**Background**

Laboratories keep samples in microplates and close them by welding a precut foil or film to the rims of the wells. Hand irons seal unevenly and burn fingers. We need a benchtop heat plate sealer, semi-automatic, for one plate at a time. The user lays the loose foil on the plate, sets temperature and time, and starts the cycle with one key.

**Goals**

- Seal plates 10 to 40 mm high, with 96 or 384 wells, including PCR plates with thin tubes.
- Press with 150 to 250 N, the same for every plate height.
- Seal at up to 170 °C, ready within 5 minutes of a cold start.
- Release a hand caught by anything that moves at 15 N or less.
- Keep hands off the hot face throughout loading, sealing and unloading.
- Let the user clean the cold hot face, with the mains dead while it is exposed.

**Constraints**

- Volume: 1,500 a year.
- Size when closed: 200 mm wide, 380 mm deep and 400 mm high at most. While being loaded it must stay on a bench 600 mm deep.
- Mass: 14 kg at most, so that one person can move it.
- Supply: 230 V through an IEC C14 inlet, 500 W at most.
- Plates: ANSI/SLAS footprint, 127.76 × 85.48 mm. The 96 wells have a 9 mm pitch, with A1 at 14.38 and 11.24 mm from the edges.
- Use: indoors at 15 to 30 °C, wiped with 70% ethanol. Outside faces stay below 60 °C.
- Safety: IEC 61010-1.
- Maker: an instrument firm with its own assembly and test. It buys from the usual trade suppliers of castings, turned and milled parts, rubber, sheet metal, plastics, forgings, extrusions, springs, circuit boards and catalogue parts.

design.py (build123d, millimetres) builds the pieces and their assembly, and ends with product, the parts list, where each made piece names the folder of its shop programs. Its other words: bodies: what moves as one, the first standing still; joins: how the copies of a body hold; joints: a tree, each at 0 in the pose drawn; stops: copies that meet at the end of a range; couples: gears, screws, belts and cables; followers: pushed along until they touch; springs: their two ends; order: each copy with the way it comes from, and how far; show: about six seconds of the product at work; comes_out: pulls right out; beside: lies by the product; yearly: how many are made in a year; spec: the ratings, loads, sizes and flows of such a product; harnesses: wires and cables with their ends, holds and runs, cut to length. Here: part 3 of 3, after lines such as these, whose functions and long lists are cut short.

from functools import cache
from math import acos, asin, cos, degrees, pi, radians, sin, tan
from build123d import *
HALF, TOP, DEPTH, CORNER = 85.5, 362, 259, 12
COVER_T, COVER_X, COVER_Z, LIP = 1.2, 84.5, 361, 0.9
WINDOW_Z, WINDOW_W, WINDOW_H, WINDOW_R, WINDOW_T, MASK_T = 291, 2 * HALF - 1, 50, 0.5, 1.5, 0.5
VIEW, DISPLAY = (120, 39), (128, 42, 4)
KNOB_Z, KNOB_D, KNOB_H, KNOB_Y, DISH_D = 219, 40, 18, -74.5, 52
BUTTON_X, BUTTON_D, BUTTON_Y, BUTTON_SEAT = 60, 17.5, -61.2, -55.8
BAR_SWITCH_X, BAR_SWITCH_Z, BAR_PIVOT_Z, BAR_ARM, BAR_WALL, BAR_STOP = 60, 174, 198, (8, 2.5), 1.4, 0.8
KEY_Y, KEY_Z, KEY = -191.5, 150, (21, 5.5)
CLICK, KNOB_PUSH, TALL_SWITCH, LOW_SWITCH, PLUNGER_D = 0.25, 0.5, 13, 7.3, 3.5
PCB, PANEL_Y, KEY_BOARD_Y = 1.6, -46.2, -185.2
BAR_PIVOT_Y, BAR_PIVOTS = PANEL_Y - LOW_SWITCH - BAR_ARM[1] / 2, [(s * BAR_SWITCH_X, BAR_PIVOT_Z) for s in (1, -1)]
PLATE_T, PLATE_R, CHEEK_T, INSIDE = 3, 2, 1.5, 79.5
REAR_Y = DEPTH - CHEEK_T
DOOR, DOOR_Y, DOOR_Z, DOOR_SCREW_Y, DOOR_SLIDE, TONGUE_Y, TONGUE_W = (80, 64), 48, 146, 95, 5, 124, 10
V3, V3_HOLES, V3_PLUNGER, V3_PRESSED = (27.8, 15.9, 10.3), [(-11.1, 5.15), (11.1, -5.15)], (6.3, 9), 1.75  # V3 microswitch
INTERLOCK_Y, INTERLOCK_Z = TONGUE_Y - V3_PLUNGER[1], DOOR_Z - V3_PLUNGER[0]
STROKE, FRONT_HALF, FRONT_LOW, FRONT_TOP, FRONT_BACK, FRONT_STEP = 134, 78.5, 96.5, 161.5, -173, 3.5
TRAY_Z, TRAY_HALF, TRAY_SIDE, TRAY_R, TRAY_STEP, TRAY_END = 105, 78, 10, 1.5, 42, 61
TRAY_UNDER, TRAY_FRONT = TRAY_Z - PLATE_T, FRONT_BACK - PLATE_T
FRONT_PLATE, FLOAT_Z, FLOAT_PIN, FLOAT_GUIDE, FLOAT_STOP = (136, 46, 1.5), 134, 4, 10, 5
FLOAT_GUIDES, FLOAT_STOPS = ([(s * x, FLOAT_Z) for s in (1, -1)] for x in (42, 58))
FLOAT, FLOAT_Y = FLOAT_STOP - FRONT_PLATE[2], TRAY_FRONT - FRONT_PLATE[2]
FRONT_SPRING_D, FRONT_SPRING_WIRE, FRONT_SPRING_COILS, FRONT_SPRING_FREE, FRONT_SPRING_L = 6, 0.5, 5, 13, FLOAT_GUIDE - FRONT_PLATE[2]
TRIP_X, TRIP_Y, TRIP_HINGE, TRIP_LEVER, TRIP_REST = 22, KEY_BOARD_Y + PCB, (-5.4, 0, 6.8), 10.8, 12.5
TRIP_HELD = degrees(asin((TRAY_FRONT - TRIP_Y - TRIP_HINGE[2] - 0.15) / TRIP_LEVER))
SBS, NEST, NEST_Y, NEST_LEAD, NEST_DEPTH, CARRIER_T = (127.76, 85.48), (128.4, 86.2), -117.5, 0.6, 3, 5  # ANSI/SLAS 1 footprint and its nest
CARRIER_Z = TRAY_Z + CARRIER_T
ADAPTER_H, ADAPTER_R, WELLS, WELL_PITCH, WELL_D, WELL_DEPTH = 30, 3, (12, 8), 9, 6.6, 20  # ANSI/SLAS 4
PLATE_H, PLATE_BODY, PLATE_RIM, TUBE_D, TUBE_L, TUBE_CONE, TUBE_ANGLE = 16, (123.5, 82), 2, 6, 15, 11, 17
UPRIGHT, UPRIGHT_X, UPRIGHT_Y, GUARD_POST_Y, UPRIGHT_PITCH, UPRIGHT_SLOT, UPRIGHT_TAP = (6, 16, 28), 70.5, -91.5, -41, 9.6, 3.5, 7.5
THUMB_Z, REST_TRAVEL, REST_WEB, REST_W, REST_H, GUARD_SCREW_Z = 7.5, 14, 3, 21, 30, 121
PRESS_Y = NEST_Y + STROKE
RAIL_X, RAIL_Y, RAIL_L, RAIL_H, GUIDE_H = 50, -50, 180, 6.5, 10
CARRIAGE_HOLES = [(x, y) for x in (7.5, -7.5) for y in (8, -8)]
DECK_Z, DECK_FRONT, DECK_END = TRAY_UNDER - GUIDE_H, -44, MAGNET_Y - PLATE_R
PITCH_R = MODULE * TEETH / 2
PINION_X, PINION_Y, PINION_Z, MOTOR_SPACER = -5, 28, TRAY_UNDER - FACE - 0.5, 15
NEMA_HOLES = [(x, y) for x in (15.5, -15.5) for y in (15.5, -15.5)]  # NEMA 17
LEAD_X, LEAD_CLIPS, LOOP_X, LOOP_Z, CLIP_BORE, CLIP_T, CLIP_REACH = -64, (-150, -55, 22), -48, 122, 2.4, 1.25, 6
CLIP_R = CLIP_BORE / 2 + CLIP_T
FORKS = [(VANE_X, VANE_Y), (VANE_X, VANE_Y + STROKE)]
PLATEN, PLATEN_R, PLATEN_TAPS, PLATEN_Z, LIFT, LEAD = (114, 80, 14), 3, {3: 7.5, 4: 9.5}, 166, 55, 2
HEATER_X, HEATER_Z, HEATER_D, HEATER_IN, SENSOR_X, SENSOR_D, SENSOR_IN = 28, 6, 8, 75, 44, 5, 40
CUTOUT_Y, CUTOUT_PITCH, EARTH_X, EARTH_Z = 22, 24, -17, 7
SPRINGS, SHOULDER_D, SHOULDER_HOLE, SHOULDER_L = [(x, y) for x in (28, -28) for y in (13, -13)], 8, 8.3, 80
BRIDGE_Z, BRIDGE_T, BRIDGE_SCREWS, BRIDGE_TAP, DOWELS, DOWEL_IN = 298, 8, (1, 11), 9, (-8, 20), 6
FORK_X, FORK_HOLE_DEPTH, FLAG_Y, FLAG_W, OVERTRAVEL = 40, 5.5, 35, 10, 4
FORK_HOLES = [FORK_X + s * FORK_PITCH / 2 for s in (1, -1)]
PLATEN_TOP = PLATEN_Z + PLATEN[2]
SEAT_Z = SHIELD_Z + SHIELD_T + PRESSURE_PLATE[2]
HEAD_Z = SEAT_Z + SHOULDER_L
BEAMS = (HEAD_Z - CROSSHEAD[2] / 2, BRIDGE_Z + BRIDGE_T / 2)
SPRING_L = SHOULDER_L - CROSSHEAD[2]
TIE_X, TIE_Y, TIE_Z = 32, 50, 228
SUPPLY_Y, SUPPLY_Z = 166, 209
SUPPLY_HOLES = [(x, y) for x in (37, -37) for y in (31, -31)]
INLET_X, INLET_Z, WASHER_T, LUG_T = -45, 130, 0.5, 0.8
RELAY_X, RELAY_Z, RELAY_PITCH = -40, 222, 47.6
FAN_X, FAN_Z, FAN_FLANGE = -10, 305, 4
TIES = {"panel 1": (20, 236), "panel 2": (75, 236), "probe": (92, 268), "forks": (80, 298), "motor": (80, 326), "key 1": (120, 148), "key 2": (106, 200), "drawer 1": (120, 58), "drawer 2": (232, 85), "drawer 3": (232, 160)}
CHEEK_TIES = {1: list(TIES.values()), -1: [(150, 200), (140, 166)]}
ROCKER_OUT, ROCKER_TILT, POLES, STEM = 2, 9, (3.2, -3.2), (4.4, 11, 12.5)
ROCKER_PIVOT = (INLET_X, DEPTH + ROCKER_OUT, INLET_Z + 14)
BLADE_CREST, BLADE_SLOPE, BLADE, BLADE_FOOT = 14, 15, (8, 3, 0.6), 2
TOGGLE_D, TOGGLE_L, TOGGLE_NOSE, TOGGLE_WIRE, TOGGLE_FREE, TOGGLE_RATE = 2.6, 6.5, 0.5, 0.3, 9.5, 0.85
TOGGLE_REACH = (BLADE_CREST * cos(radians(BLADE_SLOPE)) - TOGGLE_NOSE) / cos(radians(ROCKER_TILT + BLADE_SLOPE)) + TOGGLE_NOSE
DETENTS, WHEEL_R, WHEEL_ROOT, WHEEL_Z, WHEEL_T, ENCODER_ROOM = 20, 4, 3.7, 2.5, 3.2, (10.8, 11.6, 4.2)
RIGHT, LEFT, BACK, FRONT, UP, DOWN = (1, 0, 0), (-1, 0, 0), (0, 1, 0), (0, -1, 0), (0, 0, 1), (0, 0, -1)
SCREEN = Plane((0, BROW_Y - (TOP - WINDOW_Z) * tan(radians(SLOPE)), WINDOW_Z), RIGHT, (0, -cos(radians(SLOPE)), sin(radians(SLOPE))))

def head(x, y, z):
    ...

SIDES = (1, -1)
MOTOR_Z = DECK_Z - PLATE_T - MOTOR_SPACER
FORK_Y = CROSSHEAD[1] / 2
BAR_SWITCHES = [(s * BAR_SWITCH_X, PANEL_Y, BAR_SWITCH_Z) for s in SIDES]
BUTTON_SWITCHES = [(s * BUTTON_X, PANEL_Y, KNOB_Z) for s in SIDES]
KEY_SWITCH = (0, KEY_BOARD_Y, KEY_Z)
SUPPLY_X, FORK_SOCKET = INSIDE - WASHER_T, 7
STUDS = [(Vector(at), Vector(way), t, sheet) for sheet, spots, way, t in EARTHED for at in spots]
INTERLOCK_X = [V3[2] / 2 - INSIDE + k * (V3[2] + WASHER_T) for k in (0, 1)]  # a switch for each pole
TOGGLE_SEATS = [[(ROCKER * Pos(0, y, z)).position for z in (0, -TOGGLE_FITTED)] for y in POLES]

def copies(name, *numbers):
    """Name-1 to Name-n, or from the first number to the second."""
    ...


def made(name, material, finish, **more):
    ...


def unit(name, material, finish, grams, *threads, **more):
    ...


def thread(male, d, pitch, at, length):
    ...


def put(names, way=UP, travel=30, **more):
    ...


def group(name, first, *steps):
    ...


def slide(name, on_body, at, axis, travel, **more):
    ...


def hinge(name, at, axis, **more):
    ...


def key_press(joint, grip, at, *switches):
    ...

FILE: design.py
def bond(*studs):
    """On a land left bare of paint: serrated washer, the harness's lug, lock nut."""
    return [put(f"Earth {part}-{k}", STUDS[k - 1][1]) for part in ("washer", "nut") for k in studs]


# Wiring


def end(copy, by, at, out, **more):
    return {"on": copy, "by": by, "at": at, "out": out, **more}


def terminals(copy, by, out, row, **pins):
    return end(copy, by, list(pins.values())[len(pins) // 2], out, row=row, pins=pins)


def lug(k, out, **more):
    at, way, *_ = STUDS[k - 1]
    return end(f"Earth stud-{k}", "ring M4", at + way * WASHER_T, out, row=way, **more)


def plug(ref, board="Controller-1", **more):
    return {"board": board, "ref": ref, **more}


def tie(copy, at, along):
    return {"tie": copy, "at": at, "along": along}


def cheek_tie(name, along, d):
    """A bundle d across, on a bridge between two of the right cheek's slots."""
    y, z = TIES[name]
    return tie("Right cheek-1", (INSIDE - d / 2 - 0.2, y + 4 * along[1], z + 4 * along[2]), along)


def wires(a, b, size, *cores):
    """Each core is its net, its pins at a and b, its colour and its amps."""
    return [[net, f"{a}.{p}", f"{b}.{q}", f"{size} {colour}", amps] for net, p, q, colour, amps in cores]


def fork_wires(fork, signal, first):
    return wires("forks", fork, "AWG28 flex", ("+5V", first, 1, "red", 0.02), ("GND", first + 1, 2, "black", 0.02), (signal, first + 2, 3, "white", 0))


def motor_wires(n, amps):
    return wires("drive", "motor", "AWG24", *[(f"{n}_{coil}", k, pin, colour, amps) for k, (coil, pin, colour) in enumerate((("1B", 1, "black"), ("1A", 4, "green"), ("2A", 3, "red"), ("2B", 6, "blue")), 1)])


def supply_screw(k):
    return SUPPLY_X - 17, SUPPLY_Y + 40, SUPPLY_Z + 33.25 - 9.5 * k


def relay_screw(x, z):
    return RELAY_X + 12.7 * x, REAR_Y - 23, RELAY_Z + 22 * z


MAINS, LOOP, EARTH_LOOP, EARTH = "0.75 mm2 600 V", "AWG20 PTFE flex 600 V", "AWG18 PTFE flex 600 V", "green-yellow"
HEATER_END, HEAD_PLUG = PLATEN[1] / 2 - HEATER_IN + 80, (-68, 186, 180)
BUS = [("+5V", 1, 1, "red", 0.1), ("GND", 2, 2, "black", 0.1), ("SDA", 3, 3, "blue", 0), ("SCL", 4, 4, "yellow", 0)]
HARNESSES = [
    {"name": "Inlet earth", "after": "Earth washer-1",
     "ends": {"inlet": end("Mains inlet-1", "spade 4.8", (INLET_X, DEPTH - 28, INLET_Z - 11.5), FRONT), "stud": lug(1, DOWN)},
     "runs": [["inlet", 105, (-35, 210, 95), (-15, 240, 78), "stud"]],
     "wires": wires("inlet", "stud", MAINS, ("PE", 1, 1, EARTH, 0))},
    {"name": "Mains", "after": "Earth washer-7",
     "ends": {"inlet": terminals("Mains inlet-1", "spade 4.8", FRONT, RIGHT, L=(INLET_X - 7, DEPTH - 28, INLET_Z + 14), N=(INLET_X + 7, DEPTH - 28, INLET_Z + 14)),
              **{name: terminals(f"Door switch-{k}", "spade 4.8", UP, BACK, **{pin: (INTERLOCK_X[k - 1], INTERLOCK_Y + y, INTERLOCK_Z + V3[0] / 2 + 4) for pin, y in (("COM", -4), ("NO", 4))}) for k, name in enumerate(("door", "neutral"), 1)},
              "upper": lug(2, UP), "lower": lug(3, RIGHT), "right": lug(4, BACK), "left": lug(6, BACK), "base": lug(7, RIGHT),
              "supply": terminals("Power supply-1", "fork M3", BACK, LEFT, PE=supply_screw(2), N=supply_screw(3), L=supply_screw(4)),
              "relay": terminals("Heater relay-1", "fork M4", DOWN, FRONT, T1=relay_screw(1, -1), T2=relay_screw(-1, -1)),
              "head": {"by": "Mini-Fit 2x2", "at": HEAD_PLUG, "out": BACK, "mates": "Head.plug"}},
     "holds": {"cheek": tie("Left cheek-1", (3.5 - INSIDE, CHEEK_TIES[-1][1][0] + 4, CHEEK_TIES[-1][1][1]), BACK), "b": {"at": (-32, 200, 165), "along": RIGHT}, "c": {"at": (5, 216, 172), "along": RIGHT}},
     "runs": [["door", 50, "cheek", 80, "b"], ["neutral", 54, "cheek"], ["head", 52, "b"], ["left", 68, "b"], ["inlet", 46, "b"], ["b", 43, "c"], ["c", 55, "relay"], ["c", 60, "upper"], ["c", 95, "supply"], ["c", 100, "right", 65, "lower", 105, "base"]],
     "wires": [*wires("inlet", "door", MAINS, ("L_IN", "L", "NO", "brown", 2.2)), *wires("door", "relay", MAINS, ("L", "COM", "T1", "brown", 2.2)), *wires("relay", "supply", MAINS, ("L", "T1", "L", "brown", 0.4)),
               *wires("relay", "head", MAINS, ("SWITCHED", "T2", 1, "brown", 1.8)), *wires("inlet", "neutral", MAINS, ("N_IN", "N", "NO", "blue", 2.2)), *wires("neutral", "supply", MAINS, ("N", "COM", "N", "blue", 1.3)),
               *wires("supply", "head", MAINS, ("N", "N", 2, "blue", 0.9)), *wires("neutral", "head", MAINS, ("N", "COM", 3, "blue", 0.9)),
               *[w for a, b, pin in (("upper", "head", 4), ("upper", "left", 1), ("lower", "right", 1), ("lower", "base", 1), ("right", "supply", "PE")) for w in wires(a, b, MAINS, ("PE", 1, pin, EARTH, 0))]]},
    {"name": "Head", "after": "Platen washer-1",
     "ends": {"plug": {"by": "Mini-Fit 2x2", "at": HEAD_PLUG, "out": FRONT, "mates": "Mains.head"},
              "cutout": terminals("Thermal cut-out-1", "flag 6.3 bare nickel-plated steel in glass sleeve", BACK, RIGHT, A=head(-6, CUTOUT_Y + 3, PLATEN_TOP + 18), B=head(6, CUTOUT_Y + 3, PLATEN_TOP + 18)),
              "platen": end("Platen-1", "ring M4 bare nickel-plated", head(EARTH_X, PLATEN[1] / 2 + WASHER_T, PLATEN_Z + EARTH_Z), (0.3, 0, 1), row=BACK),
              **{f"heater {k}": end(f"Heater-{k}", "lead", head(s * HEATER_X, HEATER_END, PLATEN_Z + HEATER_Z), BACK) for k, s in enumerate(SIDES, 1)}},
     "holds": {"head": tie("Heat shield-1", head(-TIE_X, TIE_Y + 3, TIE_Z), UP), "cheek": tie("Left cheek-1", (3 - INSIDE, CHEEK_TIES[-1][0][0], CHEEK_TIES[-1][0][1] - 4), DOWN),
               "a": {"at": head(-TIE_X + 4, TIE_Y + 10, TIE_Z - 22), "along": UP}},
     "runs": [*[{"via": via, "cover": "white sleeve"} for via in (["heater 1", 77, "a"], ["heater 2", 42, "a"], ["cutout", 46, "a"])], ["platen", 35, "a"],
              {"via": ["a", 25, "head", 175, (-55, 110, 272), "cheek"], "cover": "braid"}, ["cheek", 38, "plug"]],
     "wires": [*wires("plug", "cutout", LOOP, ("SWITCHED", 1, "A", "brown", 1.8)), *wires("plug", "platen", EARTH_LOOP, ("PE", 4, 1, EARTH, 0)),
               *[w for k in (1, 2) for w in wires("cutout", f"heater {k}", LOOP, ("HEAT", "B", 1, "brown", 0.9)) + wires(f"heater {k}", "plug", LOOP, ("N", 2, k + 1, "blue", 0.9))]]},
    {"name": "Low voltage", "after": "@right cheek",
     "ends": {"supply": terminals("Power supply-1", "fork M3", BACK, LEFT, plus=supply_screw(0), minus=supply_screw(1)), "board": plug("J1")},
     "runs": [["supply", 65, (45, 222, 255), "board"]],
     "wires": wires("supply", "board", "AWG20", ("VIN", "plus", 1, "red", 1.5), ("GND", "minus", 2, "black", 1.5))},
    {"name": "Relay control", "after": "@rear panel",
     "ends": {"relay": terminals("Heater relay-1", "fork M3", UP, FRONT, plus=relay_screw(-1, 1), minus=relay_screw(1, 1)), "heat": plug("J2")},
     "runs": [["relay", 115, (0, 222, 268), "heat"]],
     "wires": wires("relay", "heat", "AWG22", ("+5V", "plus", 1, "red", 0.01), ("RELAY", "minus", 2, "white", 0.01))},
    {"name": "Fan", "after": "@rear panel",
     "ends": {"fan": end("Fan-1", "lead", (FAN_X + 30, REAR_Y - 6, FAN_Z + 15), RIGHT), "board": plug("J3")},
     "runs": [["fan", 55, "board"]],
     "wires": wires("fan", "board", "AWG26", ("+24V", 1, 1, "red", 0.1), ("GND", 2, 2, "black", 0.1))},
    {"name": "Drawer drive", "after": "@deck",
     "ends": {"motor": end("Drawer motor-1", "JST PH 6", (PINION_X, PINION_Y + 21.15, MOTOR_Z - 28.5), BACK, row=RIGHT), "drive": plug("J5", keyed="reach"), "forks": plug("J6", keyed="reach"),
              **{name: end(f"Drawer sensor-{k}", "JST ZH 3", (*FORKS[k - 1], DECK_Z - FORK_SOCKET), DOWN, row=RIGHT, keyed="reach") for k, name in ((1, "open"), (2, "shut"))}},
     "holds": {"t1": cheek_tie("drawer 1", BACK, 4), "t2": cheek_tie("drawer 2", UP, 4.5), "t3": cheek_tie("drawer 3", UP, 4.5), "x": {"at": (5, 80, 48), "along": BACK}, "y": {"at": (42, 244, 270), "along": UP}},
     "runs": [["motor", 32, "x", 95, "t1"], ["open", 72, "x"], ["shut", 140, "t2"], {"via": ["t1", 130, "t2", 76, "t3", 120, (65, 247, 220), "y"], "cover": "spiral"}, ["y", 50, "drive"], ["y", 35, "forks"]],
     "wires": [*motor_wires("D", 0.65), *fork_wires("open", "OPEN", 1), *fork_wires("shut", "SHUT", 4)]},
    {"name": "Drawer key and earth", "after": "Earth washer-9",
     "ends": {"key": plug("J1", "Key board-1"), "board": plug("J7", after="Earth washer-5"), "frame": lug(5, (0, -1, 0.5), after="Earth washer-5"), "stud": lug(8, BACK), "guard": lug(9, LEFT)},
     "holds": {**{f"c{k}": {"by": f"Lead clip-{k}", "at": (LEAD_X, y, TRAY_UNDER - CLIP_R), "along": BACK} for k, y in enumerate(LEAD_CLIPS, 1)},
               "tray": tie("Tray-1", (LOOP_X, TRAY_STEP + TRAY_R + PLATE_T + 1.9, LOOP_Z), RIGHT), **{f"t{k}": {**cheek_tie(f"key {k}", UP, d), "after": "Earth washer-5"} for k, d in ((1, 3.4), (2, 2))}},
     "runs": [["key", 120, (0, -185, 112), (-45, -182, 104), (-62, -174, 100), "c1"], {"via": ["c1", 95, "c2", 77, "c3", 58, (LEAD_X - 2, 47, TRAY_UNDER), "tray"], "cover": "sleeve"},
              ["guard", 75, (-42, 0, 115), (-48, 25, 112), "stud"], ["stud", 50, (-62, 44, 117), "tray"],
              {"via": ["tray", 168, (0, 66, 126), (58, 112, 134), "t1"], "cover": "braid"}, ["t1", 45, "frame"], ["t1", 58, "t2", 100, (62, 110, 254), "board"]],
     "wires": [*wires("key", "board", "AWG26 PTFE flex 600 V", ("KEY", 1, 1, "white", 0), ("GND", 2, 2, "black", 0), ("TRIP", 3, 3, "orange", 0)),
               *[w for a in ("frame", "guard") for w in wires(a, "stud", EARTH_LOOP, ("PE", 1, 1, EARTH, 0))]]},
    {"name": "Panel", "after": "@bezel",
     "ends": {"panel": plug("J1", "Panel board-1"), "board": plug("J8")},
     "holds": {"t1": cheek_tie("panel 1", BACK, 3.2), "t2": cheek_tie("panel 2", BACK, 3.2)},
     "runs": [["panel", 110, (60, -26, 258), (73, -12, 256), "t1", 56, "t2", 80, "board"]],
     "wires": wires("panel", "board", "AWG26", *BUS, ("ENC_A", 5, 5, "white", 0), ("ENC_B", 6, 6, "grey", 0), ("BAR", 7, 7, "orange", 0))},
    {"name": "Display", "after": "@panel board",
     "ends": {"display": end("Display-1", "lead", SCREEN.offset(-WINDOW_T - MASK_T - DISPLAY[2]).origin, -SCREEN.z_dir), "board": plug("J2", "Panel board-1")},
     "runs": [["display", 80, "board"]],
     "wires": wires("display", "board", "AWG28", *BUS)},
    {"name": "Press motor", "after": "@press",
     "ends": {"motor": end("Press motor-1", "JST PH 6", head(0, 21.15, BRIDGE_Z + BRIDGE_T + 42.5), BACK, row=RIGHT), "drive": plug("J4", keyed="reach")},
     "holds": {"t": cheek_tie("motor", BACK, 3.4)},
     "runs": [["motor", 110, "t", 65, "drive"]],
     "wires": motor_wires("P", 2)},
    {"name": "Press sensors", "after": "@press",
     "ends": {"forks": plug("J9", keyed="reach"), "force": end("Press sensor-1", "lead", head(FORK_X + 4.4, FORK_Y + 5, BEAMS[0] + 3.2), UP), "raised": end("Press sensor-2", "lead", head(FORK_X + 6.3, FORK_Y + 6, BEAMS[1]), RIGHT)},
     "holds": {"t": cheek_tie("forks", BACK, 2.4), "clip": {"by": "Lead clip-4", "at": head(FORK_HOLES[0] + CLIP_REACH, FORK_Y + 2.5 + CLIP_R, BEAMS[0]), "along": DOWN}},
     "runs": [["force", 22, "clip"], {"via": ["clip", 135, (60, 58, 240), (68, 70, 280), "t"], "cover": "sleeve"}, ["raised", 60, "t"], ["t", 55, "forks"]],
     "wires": [*fork_wires("raised", "RAISED", 1), *fork_wires("force", "FORCE", 4)]},
    {"name": "Probe", "after": "@press",
     "ends": {"probe": end("Temperature sensor-1", "lead", head(SENSOR_X, PLATEN[1] / 2 - SENSOR_IN + 45, PLATEN_Z + HEATER_Z), BACK), "board": plug("J10")},
     "holds": {"head": tie("Heat shield-1", head(TIE_X, TIE_Y + 1.2, TIE_Z), UP), "t": cheek_tie("probe", BACK, 2)},
     "runs": [{"via": ["probe", 80, "head"], "cover": "white sleeve"}, ["head", 120, "t", 50, "board"]],  # a glass sleeve doubles its insulation where it passes the heaters' leads
     "wires": wires("probe", "board", "AWG26 PTFE flex", ("PT1000", 1, 1, "red", 0), ("GND", 2, 3, "white", 0))},
]

# Materials and bought parts
CASE, GREY, WHITE, BLACK, ALLOY, STEEL = "PC-ABS V0", "#c9c9c4 plastic", "#f0f0f0 paint", "#1c1c1e paint", "aluminium 6061-T6", "steel DC01"
DRAWER_MOTOR, PRESS_MOTOR = "NEMA 17 stepper motor with lead socket, 34 long, 1.3 A, 0.26 N m", "lead screw stepper motor 17 x 48, Tr8 x 2, 200 long, cut to 100, 2 A, 260 N"
GUIDE, ENCODER = "profile rail and carriage miniature 9, long, 180 long, 2.55 kN", f"EC11 encoder with push switch, {DETENTS} clicks, 6 mm D shaft, 5 V, detent 10 N mm, push 5 N"
INLET, FAN = f"IEC appliance inlet with switch and fuse T3.15A, prewired, C14, 10 A, snap-in, 1.5 mm; toggle springs: free length {TOGGLE_FREE}, {TOGGLE_RATE} N/mm", "axial fan 60 x 60 x 25, 24 V 2 W, 38 m3/h"
TRIP, DOOR_SWITCH, USUAL = "lever microswitch 12.8 x 5.8, gold contacts, 30 V 0.1 A, PCB pins", "V3 microswitch, normally open, 250 V 10 A, 4.8 tabs", "usual curve of such a bought switch"
MOTOR_THREADS = [thread(False, 3, 0.5, (x, y, 0), -4.5) for x, y in NEMA_HOLES]
SERRATED = {4: ["Earth washer", "Platen washer"], 3: ["Carriage washer", "Supply washer", "Top washer", "Cover washer", "Door washer"]}  # those on covers bite through the paint and earth them
STANDARD = {"ISO7380 M3x4": ["Supply screw"], "ISO7380 M3x5": ["Clip screw"], "ISO7380 M3x8": ["Bridge screw", "Fan screw", "Sensor clip screw"], "ISO7380 M3x12": ["Upright screw"], "ISO7380 M3x22": ["Drawer motor screw"], "ISO7380 M4x12": ["Relay screw"],
            "ISO7380 M3x6": ["Cheek screw", "Carriage screw", "Carrier screw", "Sensor screw", "Cut-out screw", "Flag screw", "Controller screw", "Rear screw", "Top screw", "Cover screw"],
            "ISO4762 M3x6": ["Rail screw"], "ISO4762 M3x10": ["Nut screw"], "ISO4762 M3x12": ["Press motor screw"], "ISO4762 M4x10": ["Stop screw"], "ISO4762 M5x10": ["Rod screw"], "ISO2338 3x8": ["Bridge dowel"],
            "ISO7045 M3x5": ["Door screw"], "ISO7045 M3x10": ["Guard screw"], "ISO7045 M3x25": ["Door switch screw"], "ISO7045 M4x8": ["Earth screw"], "ISO7045 M4x16": ["Foot screw"], "ISO10642 M3x10": ["Rack screw"], "ISO4026 M3x5": ["Set screw"],
            "ISO10511 M4": ["Earth nut", "Relay nut", "Foot nut", "Stop nut"], "CLINCH M3": ["Door nut", "Guard nut", "Top nut", "Fan nut", "Door switch nut"], "ISO7089 M3": ["Door switch washer"], "STANDOFF M3x8": ["Standoff"], "STUD M4x12": ["Earth stud"],
            "TAPPING 2.9x6.5": ["Key board screw"], "TAPPING 2.9x9.5": ["Front screw", "Panel screw", "Strip screw"], "TAPPING 4.2x16": ["Bezel screw"], "DIN6799 8": ["Rod clip"]}
PINION_TURN, SCREW_TURN, DOOR_SCREW_OUT = degrees(STROKE / PITCH_R), 360 * LIFT / LEAD, 10 * 360
PLATE_TOP, BAR_SWING = TRAY_Z + ADAPTER_H + PLATE_RIM, degrees(CLICK / (BAR_PIVOT_Z - BAR_SWITCH_Z))
TOUCH, SEALING = (360 * (PLATEN_Z - PLATE_TOP + more) / LEAD for more in (0, OVERTRAVEL))
TOGGLE_PAIRS = [[f"Rocker plunger-{k}", f"Contact blade-{k}"] for k in (1, 2)]
DETENT_PAIRS = [[leaf, "Encoder shaft-1"] for leaf in copies("Detent leaf", 2)]

product = {
    "name": "Benchtop heat plate sealer",
    "yearly": 1500,
    "pieces": {
        **made("Fascia", CASE, GREY), **made("Bezel", CASE, "#f0f0f0 plastic"), **made("Drawer front", CASE, GREY), **made("Safety bar", CASE, GREY),
        **made("Knob", "ABS", GREY), **made("Button", "ABS", GREY), **made("Drawer key", "ABS", GREY), **made("Status light", "PC", "clear"),
        **made("Window", "PC", "clear"), **made("Display mask", "PC", "black plastic"), **made("Edge strip", "aluminium 6063-T6", "#7d8388 anodised"),
        **made("Top cover", STEEL, WHITE), **made("Right cover", STEEL, WHITE), **made("Left cover", STEEL, WHITE), **made("Cleaning door", STEEL, WHITE), **made("Rear panel", STEEL, WHITE),
        **made("Base", STEEL, "zinc steel"), **made("Deck", STEEL, BLACK), **made("Right cheek", STEEL, BLACK), **made("Left cheek", STEEL, BLACK), **made("Tray", STEEL, BLACK), **made("Guard", STEEL, BLACK),
        **made("Carrier", ALLOY, "black anodised"), **made("Upright", ALLOY, "black anodised"), **made("Side rest", ALLOY, "black anodised"), **made("Adapter", ALLOY, "aluminium"),
        **made("Seal frame", "stainless steel 304", "stainless steel"), **made("Support block", ALLOY, "aluminium"), **made("Baffle", "phenolic laminate", "black plastic"),
        **made("Front plate", "stainless steel 304", "stainless steel"), **made("Front spring", "spring steel", "steel"), **made("Rack", "acetal (POM)", "black plastic"), **made("Pinion", "brass C360", "brass"),
        **made("Platen", ALLOY, "dark grey"), **made("Heat shield", "stainless steel 304", "stainless steel"), **made("Flag", "stainless steel 304", "stainless steel"),
        **made("Pressure plate", ALLOY, "aluminium"), **made("Crosshead", ALLOY, "aluminium"), **made("Bridge", ALLOY, "aluminium"), **made("Guide rod", "hardened shaft steel", "ground steel"), **made("Spring", "spring steel", "steel"),
        **made("Controller", "FR4", "green"), **made("Panel board", "FR4", "green"), **made("Key board", "FR4", "green"),
        **{name: {"bought": size} for size, names in STANDARD.items() for name in names},
        "Foot": unit("rubber foot 24 x 24, screw hole M4, 14 kg", "rubber", "black rubber", 11),
        "Drawer motor": unit(DRAWER_MOTOR, "laminated steel", "black paint", 216, *MOTOR_THREADS),
        "Drawer motor shaft": unit(DRAWER_MOTOR, "stainless steel 303", "ground steel", 4),
        "Motor spacer": unit("aluminium round spacer M3 x 15, plain, outside 6", "aluminium", "aluminium", 0.8),
        "Press motor": unit(PRESS_MOTOR, "laminated steel", "black paint", 364, *MOTOR_THREADS),
        "Lead screw": unit(PRESS_MOTOR, "stainless steel 304", "steel", 35, thread(True, 8, LEAD, (0, 0, 3), 97)),
        "Lead nut": unit("flanged lead nut Tr8 x 2", "brass", "brass", 14, thread(False, 8, LEAD, (0, 0, -1.5), 15)),
        "Rail": unit(GUIDE, "hardened steel", "ground steel", 68),
        "Carriage": unit(GUIDE, "hardened steel", "ground steel", 26, *[thread(False, 3, 0.5, (x, y, GUIDE_H), -3) for x, y in CARRIAGE_HOLES]),
        "Bush": unit("oiled bronze collar bush 10 E7 x 16 x 16", "sintered bronze", "bronze", 17),
        "Shoulder screw": unit("shoulder screw 8 x 80, M6, ISO 7379, 12.9", "alloy steel 42CrMo4", "blackened steel", 39, thread(True, 6, 1, (0, 0, 0), -11)),
        **{name: unit(f"shoulder screw {FLOAT_PIN} x {length}, M3 x 4", "stainless steel 303", "stainless steel", 1 + length / 10, thread(True, 3, 0.5, (0, 0, 0), -4)) for name, length in (("Front guide screw", FLOAT_GUIDE), ("Front stop screw", FLOAT_STOP))},
        "Platen screw": {"bought": "ISO4762 M4x25", "material": "stainless steel 304", "finish": "stainless steel"},  # stainless carries little heat past the spacers
        "Disc spring": unit("disc spring DIN 2093 A, 8 x 4.2 x 0.4, 210 N", "spring steel 51CrV4", "phosphated, dark grey", 0.11, flexible=True),
        "Seat washer": unit("small washer ISO7092 M4, 8 x 0.5, 300 HV", "hardened steel", "zinc steel", 0.14),
        "Catch magnet": unit("neodymium pot magnet 6 x 4.5, M3 stud, 5 N", "neodymium magnet", "zinc steel", 1.3, thread(True, 3, 0.5, (0, 0, 0), -7)),
        "Lead clip": unit("nylon P-clip 2.4, 6 wide, M3", "PA6", "black plastic", 0.2),
        "Rod washer": unit("large washer ISO7093 M5, 15 x 1.2", "mild steel", "zinc steel", 1.4),

        "Thumb screw": unit("knurled thumb screw M3 x 9, with collar, head 11 x 4", "stainless steel 303", "stainless steel", 2.6, thread(True, 3, 0.5, (0, 0, 0), -9)),
        **{name: unit(f"serrated lock washer M{d}, DIN 6798 A", "spring steel", "zinc steel", 0.1) for d, names in SERRATED.items() for name in names},
        "Guard washer": unit("large washer ISO7093 M3, 9 x 0.8", "mild steel", "zinc steel", 0.35),
        "Drawer sensor": unit("slotted optical switch 5 V, 5 mm gap, dark-on output, 3-pin socket", "PC", "black plastic", 1.5),  # dark-on: an open wire reads as "not there"
        "Press sensor": unit("slotted optical switch 5 V, 5 mm gap, dark-on output, three leads", "PC", "black plastic", 2),
        "Heater": unit("cartridge heater 8 x 80, 230 V 200 W, PTFE leads 600 long", "stainless steel 304", "stainless steel", 22),
        "Temperature sensor": unit("Pt1000 temperature probe 5 x 45, 260 C, PTFE leads", "stainless steel 304", "stainless steel", 5),
        "Thermal cut-out": unit("ceramic bimetal disc thermal cut-out, manual reset, 220 C, 250 V 10 A", "steatite ceramic", "white ceramic", 8),
        "Ceramic spacer": unit("steatite spacer 4.5 x 8 x 10", "steatite ceramic", "white ceramic", 1.7),
        "Heater relay": unit("solid state relay 10 A, 24 to 380 V AC, control 3 to 32 V DC, with terminal cover", "PBT", "black plastic", 90),
        "Power supply": unit("caged switching power supply 230 V to 24 V, 50 W, with terminal cover", "aluminium", "aluminium", 230, *[thread(False, 3, 0.5, (x, y, 0), 2) for x, y in SUPPLY_HOLES]),
        "Mains inlet": unit(INLET, "PA6", "black plastic", 27), "Mains rocker": unit(INLET, "PC", "red plastic", 1.5),
        "Rocker plunger": unit(INLET, "PA6", "white plastic", 0.03), "Contact blade": unit(INLET, "brass C260", "silver", 0.16),
        "Rocker spring": unit(INLET, "spring steel", "steel", 0.04),
        "Door switch": unit(DOOR_SWITCH, "PBT", "black plastic", 6), "Door switch plunger": unit(DOOR_SWITCH, "PBT", "red plastic", 0.1),
        "Trip switch": unit(TRIP, "PBT", "black plastic", 0.5), "Trip lever": unit(TRIP, "stainless spring steel 301", "stainless steel", 0.1),
        "Fan": unit(FAN, "PBT", "black plastic", 40), "Fan rotor": unit(FAN, "PBT", "black plastic", 20),
        "Display": unit("segment LCD module 128 x 42, lit, I2C, 5 V 0.4 W", "glass", "#4b5560, lit", 55),
        "Encoder": unit(ENCODER, "zinc steel", "zinc steel", 4.5), "Encoder shaft": unit(ENCODER, "aluminium", "aluminium", 1.4),
        **{name: unit(ENCODER, "stainless spring steel 301", "stainless steel", grams, flexible=True) for name, grams in (("Detent leaf", 0.05), ("Encoder dome", 0.03))},
        **{f"{kind} {part}": unit(f"tactile switch 6 x 6 x {height}, 2.6 N", "PA6", "black plastic", 0.2) for kind, height in (("Low", LOW_SWITCH), ("Tall", TALL_SWITCH)) for part in ("switch", "plunger")},
        "Microplate": unit("96-well PCR plate, low profile, skirted", "PP medical", "#e6e8ee plastic", 24, prop=True),
    },
    "bodies": {
        "frame": ["Base-1"],
        "drawer": ["Tray-1", "Rack-1", "Carrier-1", "Guard-1", *copies("Rail", 2), *copies("Rail screw", 8), *copies("Rack screw", 3), *copies("Carrier screw", 2), *copies("Lead clip", 3), *copies("Clip screw", 3),
                   *copies("Upright", 4), *copies("Upright screw", 8), *copies("Guard nut", 2), *copies("Guard washer", 2), *copies("Guard screw", 2), *copies("Front guide screw", 2), *copies("Front stop screw", 2),
                   *copies("Front spring", 2), *copies("Earth stud", 8, 9), *copies("Earth washer", 8, 9), *copies("Earth nut", 8, 9)],
        "front": ["Front plate-1", "Drawer front-1", "Key board-1", "Low switch-3", *copies("Trip switch", 2), *copies("Front screw", 4), *copies("Key board screw", 2)],
        **{f"trip {k}": [f"Trip lever-{k}"] for k in (1, 2)}, **{f"bar switch {k}": [f"Low plunger-{k}"] for k in (1, 2)},
        "pinion": ["Pinion-1", "Drawer motor shaft-1", "Set screw-1"],
        "lead screw": ["Lead screw-1"],
        "crosshead": ["Crosshead-1", "Lead nut-1", "Press sensor-1", *copies("Bush", 2), *copies("Nut screw", 4), "Sensor screw-5", "Lead clip-4", "Sensor clip screw-1", *copies("Spring", 4)],
        "platen": ["Platen-1", "Temperature sensor-1", "Thermal cut-out-1", "Earth screw-1", "Platen washer-1", "Heat shield-1", "Pressure plate-1", "Flag-1", *copies("Heater", 2), *copies("Set screw", 2, 4), *copies("Cut-out screw", 2),
                   *copies("Ceramic spacer", 4), *copies("Seat washer", 4), *copies("Disc spring", 4), *copies("Platen screw", 4), *copies("Flag screw", 2), *copies("Shoulder screw", 4)],
        "door": ["Cleaning door-1"], "door screw": ["Door screw-1", "Door washer-1"], **{f"interlock {k}": [f"Door switch plunger-{k}"] for k in (1, 2)},
        "adapter": ["Adapter-1"], "plate": ["Microplate-1"],
        "right rest": ["Side rest-1"], "left rest": ["Side rest-2"], "right clamp": ["Thumb screw-1"], "left clamp": ["Thumb screw-2"],
        "knob": ["Knob-1", "Encoder shaft-1"], "seal": ["Button-1", "Tall plunger-1"], "mode": ["Button-2", "Tall plunger-2"], "key": ["Drawer key-1", "Low plunger-3"], "bar": ["Safety bar-1"],
        "mains": ["Mains rocker-1", *copies("Rocker spring", 2)], **{f"toggle {k}": [f"Rocker plunger-{k}"] for k in (1, 2)}, "fan": ["Fan rotor-1"],
    },
    "joins": [
        *[[c, "Crosshead-1", "press"] for c in copies("Bush", 2)], *[[c, "Right cheek-1", "press"] for c in copies("Standoff", 6)], *[[c, "Left cheek-1", "press"] for c in copies("Door switch nut", 2)],
        *[[f"Earth stud-{k}", f"{sheet}-1", "press"] for k, (*_, sheet) in enumerate(STUDS, 1)], *[[c, "Bridge-1", "press"] for c in copies("Bridge dowel", 4)],
        *[[c, "Guard-1", "press"] for c in copies("Guard nut", 2)], *[[c, "Rear panel-1", "press"] for c in copies("Top nut", 2) + copies("Fan nut", 4)], ["Door nut-1", "Left cover-1", "press"], ["Mains inlet-1", "Rear panel-1", "snap"],
        ["Display-1", "Display mask-1", "glue"], ["Display mask-1", "Fascia-1", "glue"], ["Window-1", "Display mask-1", "glue"], ["Status light-1", "Fascia-1", "glue"],
        *[[c, "Panel board-1", "solder"] for c in ["Encoder-1", *copies("Tall switch", 2), *copies("Low switch", 2)]], *[[c, "Key board-1", "solder"] for c in ["Low switch-3", *copies("Trip switch", 2)]],
        ["Knob-1", "Encoder shaft-1", "press"],  # on its crush ribs
    ],
    "joints": [
        hinge("pinion", (PINION_X, PINION_Y, PINION_Z), UP, range=[0, PINION_TURN]),
        slide("drawer", "frame", (0, PRESS_Y, TRAY_UNDER), BACK, STROKE),
        slide("front", "drawer", (0, TRAY_FRONT, FLOAT_Z), FRONT, FLOAT),
        *[hinge(f"trip {k}", (s * (TRIP_X + TRIP_HINGE[0]), TRIP_Y + TRIP_HINGE[2], FLOAT_Z), (0, 0, s), on="front", range=[0, TRIP_REST - TRIP_HELD]) for k, s in enumerate(SIDES, 1)],
        hinge("lead screw", head(0, 0, BRIDGE_Z), UP, range=[0, SCREW_TURN], after={"pinion": PINION_TURN}),  # the controller waits for the shut sensor
        slide("crosshead", "frame", head(0, 0, HEAD_Z), DOWN, LIFT, holds_by=["Lead nut-1", "Lead screw-1"]),
        slide("platen", "crosshead", head(0, 0, HEAD_Z), UP, OVERTRAVEL + 2, holds_by="load"),  # the springs hold it down; the plate lifts it until the force sensor stops the motor
        slide("adapter", "drawer", (0, NEST_Y, TRAY_Z), UP, TOP + 5 - TRAY_Z, loose=True),
        slide("plate", "adapter", (0, NEST_Y, PLATE_TOP), UP, 25, loose=True),
        *[slide(f"{side} rest", "drawer", (s * UPRIGHT_X, UPRIGHT_Y, CARRIER_Z), UP, REST_TRAVEL, after={f"{side} clamp": 120}, holds_by=[f"Thumb screw-{k}", f"Upright-{k}"]) for k, s, side in ((1, 1, "right"), (2, -1, "left"))],
        *[{"name": f"{side} clamp", "type": "screw", "on": f"{side} rest", "moves": f"{side} clamp", "at": (s * UPRIGHT_X, UPRIGHT_Y, CARRIER_Z + THUMB_Z), "axis": (s, 0, 0), "pitch": 0.5, "range": [0, 7 * 360], "comes_out": True} for s, side in ((1, "right"), (-1, "left"))],
        hinge("knob", (0, PANEL_Y, KNOB_Z), BACK, type="turn-slide", range={"slide": [0, KNOB_PUSH]}, holds_by=["Detent leaf-1", "Encoder shaft-1"]),
        slide("seal", "frame", BUTTON_SWITCHES[0], BACK, CLICK), slide("mode", "frame", BUTTON_SWITCHES[1], BACK, CLICK),
        hinge("bar", (0, BAR_PIVOT_Y, BAR_PIVOT_Z), RIGHT, range=[0, BAR_SWING]), *[slide(f"bar switch {k}", "frame", at, BACK, CLICK) for k, at in enumerate(BAR_SWITCHES, 1)],
        slide("key", "front", KEY_SWITCH, BACK, CLICK),
        hinge("mains", ROCKER_PIVOT, UP, range=[0, 2 * ROCKER_TILT], holds_by=["Rocker plunger-1", "Contact blade-1"]),
        *[slide(f"toggle {k}", "mains", back, (seat - back).normalized(), TOGGLE_REACH - BLADE_CREST) for k, (seat, back) in enumerate(TOGGLE_SEATS, 1)],
        hinge("fan", (FAN_X, REAR_Y, FAN_Z), BACK),
        {"name": "door screw", "type": "screw", "on": "frame", "moves": "door screw", "at": (-COVER_X, DOOR_SCREW_Y, DOOR_Z), "axis": LEFT, "pitch": 0.5, "range": [0, DOOR_SCREW_OUT], "comes_out": True},
        slide("door", "frame", (-COVER_X, DOOR_Y, DOOR_Z), BACK, DOOR_SLIDE, after={"door screw": DOOR_SCREW_OUT}),  # slid back, it lifts out
        *[slide(f"interlock {k}", "frame", (x, TONGUE_Y, DOOR_Z), BACK, V3_PRESSED) for k, x in enumerate(INTERLOCK_X, 1)],
    ],
    "couples": [
        {"follows": "drawer", "drive": "pinion", "ratio": STROKE / PINION_TURN, "between": ["Rack-1", "Pinion-1"]},
        {"follows": "crosshead", "drive": "lead screw", "ratio": LEAD / 360, "between": ["Lead nut-1", "Lead screw-1"]},
    ],
    "followers": [*[{"joint": f"trip {k}", "between": [f"Trip lever-{k}", "Tray-1"], "toward": 1} for k in (1, 2)], *[{"joint": f"interlock {k}", "between": [f"Door switch plunger-{k}", "Cleaning door-1"], "toward": 1} for k in (1, 2)],
                  *[{"joint": f"bar switch {k}", "between": [f"Low plunger-{k}", "Safety bar-1"], "toward": -1} for k in (1, 2)],
                  *[{"joint": f"toggle {k}", "between": pair, "toward": -1} for k, pair in enumerate(TOGGLE_PAIRS, 1)]],
    "springs": [*[{"copy": f"Spring-{k}", "from": ["platen", head(x, y, SEAT_Z)], "to": ["crosshead", head(x, y, SEAT_Z + SPRING_L)]} for k, (x, y) in enumerate(SPRINGS, 1)],
                *[{"copy": f"Front spring-{k}", "from": ["front", (x, FLOAT_Y, z)], "to": ["drawer", (x, FLOAT_Y - FRONT_SPRING_L, z)]} for k, (x, z) in enumerate(FLOAT_GUIDES, 1)],
                *[{"copy": f"Rocker spring-{k}", "from": [f"toggle {k}", back], "to": ["mains", seat]} for k, (seat, back) in enumerate(TOGGLE_SEATS, 1)]],
    "stops": [
        {"joint": "drawer", "at": 0, "between": ["Tray-1", "Stop screw-1"]}, {"joint": "drawer", "at": STROKE, "between": ["Tray-1", "Catch magnet-1"]},
        {"joint": "front", "at": 0, "between": ["Front plate-1", "Tray-1"]}, {"joint": "front", "at": FLOAT, "between": ["Front plate-1", "Front stop screw-1"]},
        {"joint": "crosshead", "at": 0, "between": ["Bush-1", "Rod clip-1"]}, {"joint": "crosshead", "at": LIFT, "between": ["Bush-1", "Rod clip-3"]},
        {"joint": "platen", "at": 0, "between": ["Shoulder screw-1", "Crosshead-1"]},
        *[{"joint": "mains", "at": at, "between": ["Mains rocker-1", "Mains inlet-1"]} for at in (0, 2 * ROCKER_TILT)],
    ],
    "order": [
        {"put": ["Base-1"]}, put("Earth stud-7", DOWN), put(copies("Foot", 4), DOWN), put(copies("Foot screw", 4), DOWN), put(copies("Foot nut", 4)),
        group("drawer motor", ["Drawer motor-1", "Drawer motor shaft-1"], put("Pinion-1"), put("Set screw-1", BACK), put(copies("Motor spacer", 4))),
        group("guard", "Guard-1", put("Earth stud-9", FRONT), *[put(f"Guard nut-{k}", (s, 0, 0)) for k, s in enumerate(SIDES, 1)],
              *[put(c, (-s, 0, 0)) for k, s in enumerate(SIDES, 1) for c in (f"Upright-{k + 2}", f"Guard washer-{k}", f"Guard screw-{k}")]),
        group("tray", "Tray-1", put("Earth stud-8", DOWN), put([*copies("Rail", 2), *copies("Carriage", 2)], DOWN), put([*copies("Rail screw", 4), "Rail screw-8"], DOWN, aside={c: (0, -56, 0) for c in copies("Carriage", 2)}),
              put("Rack-1", DOWN), put(copies("Rack screw", 3), DOWN), put("Carrier-1"), put(copies("Carrier screw", 2), DOWN), put(copies("Upright", 2), UP, 60), put("@guard", UP, 70), put(copies("Upright screw", 8), DOWN),
              put(copies("Side rest", 2), UP, 60), put("Thumb screw-1", RIGHT), put("Thumb screw-2", LEFT), *bond(8, 9), put(copies("Lead clip", 3), DOWN), put(copies("Clip screw", 3), DOWN)),
        group("deck", "Deck-1", put("Stop screw-1"), put("Stop nut-1", DOWN), put("Catch magnet-1", FRONT), put("@drawer motor", DOWN, 60), put(copies("Drawer motor screw", 4)),
              put(copies("Drawer sensor", 2)), put(copies("Sensor screw", 4)), put("@tray", UP, 40), put(copies("Carriage washer", 8), DOWN), put(copies("Carriage screw", 8), DOWN),
              put(copies("Rail screw", 5, 7), DOWN)),  # the left rail is fixed last, once a stroke has drawn it parallel to the right one
        group("right cheek", "Right cheek-1", put([*copies("Standoff", 6), *copies("Earth stud", 4, 5)], RIGHT),
              put("Controller-1", LEFT), put(copies("Controller screw", 6), LEFT), put(copies("Supply washer", 4), LEFT), put("Power supply-1", LEFT), put(copies("Supply screw", 4), RIGHT)),
        put("@right cheek", RIGHT, 60), put(copies("Cheek screw", 3), RIGHT), {"put": ["@deck"], "path": [(0, 0, 5), (-200, 0, 0)]}, put(copies("Cheek screw", 4, 6), RIGHT), *bond(5),
        group("crosshead", "Crosshead-1", put(copies("Bush", 2)), put("Lead nut-1"), put(copies("Nut screw", 4))),
        group("head", "Platen-1", put([*copies("Heater", 2), "Temperature sensor-1"], BACK, 90), put(copies("Set screw", 2, 4)), put("Thermal cut-out-1"), put(copies("Cut-out screw", 2)),
              put(copies("Ceramic spacer", 4)), put("Heat shield-1", UP, 50), put("Pressure plate-1", UP, 50), put(copies("Seat washer", 4)), put(copies("Disc spring", 4)),
              put(copies("Platen screw", 4)),  # with thread lock for 300 C, turned 75 degrees past first touch
              put("Flag-1", UP, 50), put(copies("Flag screw", 2)),
              put(copies("Spring", 4), UP, 110), put("@crosshead", UP, 60), put(copies("Shoulder screw", 4), UP, 110), put("Press sensor-1", UP, 60), put("Lead clip-4", BACK), put(["Sensor screw-5", "Sensor clip screw-1"], BACK)),
        group("bridge", "Bridge-1", put(copies("Bridge dowel", 2), RIGHT), put(copies("Bridge dowel", 3, 4), LEFT), put(["Press motor-1", "Lead screw-1"], UP, 110), put(copies("Press motor screw", 4), DOWN),
              put(copies("Guide rod", 2), DOWN), put(copies("Rod washer", 2)), put(copies("Rod screw", 2)), put("Press sensor-2", BACK), put(copies("Sensor screw", 6, 7), BACK)),
        {"group": "press", "steps": [put("@head"), put("@bridge", UP, 110), put(copies("Rod clip", 4), FRONT, 50)]},  # the left rod's screw is tightened last, with the crosshead raised
        put("@press", LEFT, 200), put(copies("Bridge screw", 2), RIGHT), put("Baffle-1", LEFT, 200),
        group("left cheek", "Left cheek-1", put(["Earth stud-6", *copies("Door switch nut", 2)], LEFT), put(["Door switch-1", "Door switch plunger-1"], RIGHT),
              put(copies("Door switch washer", 2), RIGHT), put(["Door switch-2", "Door switch plunger-2"], RIGHT), put(copies("Door switch washer", 3, 4), RIGHT), put(copies("Door switch screw", 2), RIGHT)),
        put("@left cheek", LEFT, 60), put([*copies("Cheek screw", 7, 12), *copies("Bridge screw", 3, 4)], LEFT), put("Platen washer-1", BACK, 12), put("Earth screw-1", BACK, 12),
        group("panel board", "Panel board-1", put(["Encoder-1", "Encoder shaft-1", "Encoder dome-1", *copies("Detent leaf", 2), *copies("Tall switch", 2), *copies("Tall plunger", 2), *copies("Low switch", 2), *copies("Low plunger", 2)], FRONT)),
        group("screen", "Display-1", put("Display mask-1", SCREEN.z_dir), put("Window-1", SCREEN.z_dir)),
        group("fascia", "Fascia-1", put("@screen", SCREEN.z_dir), put(["Status light-1", "Safety bar-1", *copies("Button", 2)], BACK, 70),
              put("@panel board", BACK, 80), put(copies("Panel screw", 4), BACK), put("Knob-1", FRONT)),
        group("bezel", "Bezel-1", put(copies("Edge strip", 2), BACK), put(copies("Strip screw", 2), FRONT)),
        put("@bezel", FRONT, 450), put("@fascia", FRONT, 200), put(copies("Bezel screw", 4), BACK, 280),
        put("Front plate-1", FRONT), put(copies("Front stop screw", 2), FRONT), put(copies("Front spring", 2), FRONT), put(copies("Front guide screw", 2), FRONT),
        group("key board", "Key board-1", put(["Low switch-3", "Low plunger-3"], FRONT), put([*copies("Trip switch", 2), *copies("Trip lever", 2)], BACK)),
        group("drawer front", "Drawer front-1", put("Drawer key-1", BACK), put("@key board", BACK), put(copies("Key board screw", 2), BACK)),
        put("@drawer front", FRONT), put(copies("Front screw", 4), BACK),
        group("rear panel", "Rear panel-1", put([*copies("Earth stud", 3), *copies("Fan nut", 4)], BACK), put(copies("Top nut", 2), FRONT),
              put(["Mains inlet-1", "Mains rocker-1", *copies("Rocker spring", 2), *copies("Rocker plunger", 2), *copies("Contact blade", 2)], BACK, 50), put(["Heater relay-1"], FRONT), put(["Fan-1", "Fan rotor-1"], FRONT),
              put(copies("Relay screw", 2), BACK), put(copies("Relay nut", 2), FRONT), *[{"put": copies("Fan screw", k, k + 1), "path": [(0, -10, 0), (20 * s, 0, 0)]} for k, s in ((1, 1), (3, -1))], *bond(1)),
        put("@rear panel", BACK, 60), put([*copies("Rear screw", 2), *copies("Strip screw", 3, 4)], BACK), *bond(2, 3, 4, 6, 7),
        put("Top cover-1", BACK, 280), put(copies("Top washer", 2), BACK), put(copies("Top screw", 2), BACK),
        group("left cover", "Left cover-1", put("Door nut-1", RIGHT)),
        {"put": ["Right cover-1"], "path": [(0, 0, -4), (40, 0, 0)]}, {"put": ["@left cover"], "path": [(0, 0, -4), (-40, 0, 0)]}, put(copies("Cover washer", 6), DOWN, 12), put(copies("Cover screw", 6), DOWN, 12),
        {"put": ["Cleaning door-1"], "path": [(0, DOOR_SLIDE, 0), (-30, 0, 0)]}, put("Door washer-1", LEFT), put("Door screw-1", LEFT), put("Adapter-1", UP, 70), put("Microplate-1", UP, 50),
        put(["Seal frame-1", "Support block-1"]),
    ],
    "beside": ["Seal frame-1", "Support block-1"],
    "harnesses": HARNESSES,
    "show": [
        {"move": {"knob.turn": 90}, "seconds": 0.6}, {"light": True, "move": {"seal": CLICK}, "seconds": 0.3}, {"move": {"seal": 0, "pinion": PINION_TURN}, "seconds": 1.4},
        {"move": {"lead screw": TOUCH}, "seconds": 0.8}, {"move": {"lead screw": SEALING, "platen": OVERTRAVEL}, "seconds": 0.5}, {"move": {"lead screw": TOUCH, "platen": 0}, "seconds": 0.3},
        {"move": {"lead screw": 0}, "seconds": 0.8}, {"move": {"pinion": 0}, "seconds": 1.4},
    ],
    "spec": {
        "volts": 230, "watts": 450, "grams": 12000, "size": [2 * HALF, None, TOP], "hot": {"Platen-1": 190, "Heater-1": 230, "Heater-2": 230},
        "mates": [["Carrier-1", "SBS nest"], ["Adapter-1", "wells 96"]],
        "wetted": ["Microplate-1"], "meets": ["water", "ethanol"], "range_c": [15, 30],
        "work": [{"drive": "lead screw", "by": "motor", "out": "crosshead", "travel": LIFT, "newtons": 190, "rated": 275}, {"drive": "pinion", "by": "motor", "out": "drawer", "travel": STROKE, "newtons": 10, "rated": 130}],
        "loads": [{"on": "Adapter-1", "newtons": 20, "way": DOWN},  # ware set down in the open drawer
                  {"on": "Platen-1", "newtons": 200, "way": UP}, {"on": "Tray-1", "newtons": 200, "way": DOWN, "at": (0, PRESS_Y, TRAY_Z)}],  # sealing, over the carriages
        "acts": [
            {"act": "switch on", "joint": "mains", "from": 0, "to": 2 * ROCKER_TILT, "grip": "Mains rocker-1", "at": (INLET_X - 6.5, DEPTH + 6, INLET_Z + 14), "hold": "Base-1", "by": [*copies("Rocker spring", 2), *TOGGLE_PAIRS, "grease"],
             "curve": [[0, 3.7], [4.5, 3.8], [8, 3.5], [10, -0.5], [18, -0.8]], "source": "worked"},
            key_press("mode", "Button-2", (-BUTTON_X, BUTTON_Y, KNOB_Z), "Tall switch-2"),
            {"act": "knob detent", "joint": "knob.turn", "from": 0, "to": 36, "grip": "Knob-1", "at": (KNOB_D / 2, KNOB_Y + 5, KNOB_Z), "hold": "Base-1", "by": DETENT_PAIRS, "curve": [[0, 2.5], [6, 10], [12, -6], [18, 0], [24, 10], [30, -6], [36, 0]], "source": "worked"},
            {"act": "key press", "joint": "knob.slide", "from": 0, "to": KNOB_PUSH, "grip": "Knob-1", "at": (0, KNOB_Y, KNOB_Z), "hold": "Base-1", "by": ["Encoder dome-1", "rated snap of the bought switch"], "curve": [[0, 0.1], [0.25, 5], [0.4, 2.5], [KNOB_PUSH, 5]], "source": "peak and travel from the data sheet"},
            key_press("key", "Drawer key-1", (0, KEY_Y - 3.8, KEY_Z), "Low switch-3"),
            {"act": "loosen thumb screw", "joint": "right clamp", "from": 0, "to": 120, "grip": "Thumb screw-1", "at": (UPRIGHT_X + 6, UPRIGHT_Y, CARRIER_Z + THUMB_Z + 5), "hold": "Base-1", "by": [["Thumb screw-1", "Upright-1"]], "curve": [[0, 100], [20, 3], [120, 3]], "source": "worked"},
            {"act": "set side rest", "joint": "right rest", "from": 0, "to": REST_TRAVEL, "grip": "Side rest-1", "at": (UPRIGHT_X - 4, UPRIGHT_Y, CARRIER_Z + REST_H - 3), "hold": "Base-1", "by": ["weight"], "curve": [[0, 0.1], [REST_TRAVEL, 0.1]], "source": "worked"},
            key_press("seal", "Button-1", (BUTTON_X, BUTTON_Y, KNOB_Z), "Tall switch-1"),
            {"act": "lift", "joint": "plate", "from": 0, "to": 25, "grip": "Microplate-1", "at": (0, NEST_Y, PLATE_TOP - 3), "hold": "Base-1", "by": ["weight"], "curve": [[0, 0.24], [25, 0.24]], "source": "worked"},
            {"act": "lift", "joint": "adapter", "from": 0, "to": 40, "grip": "Adapter-1", "at": (0, NEST_Y, TRAY_Z + ADAPTER_H - 4), "hold": "Base-1", "by": ["weight"], "curve": [[0, 4.9], [40, 4.9]], "source": "worked"},
        ],
    },
}
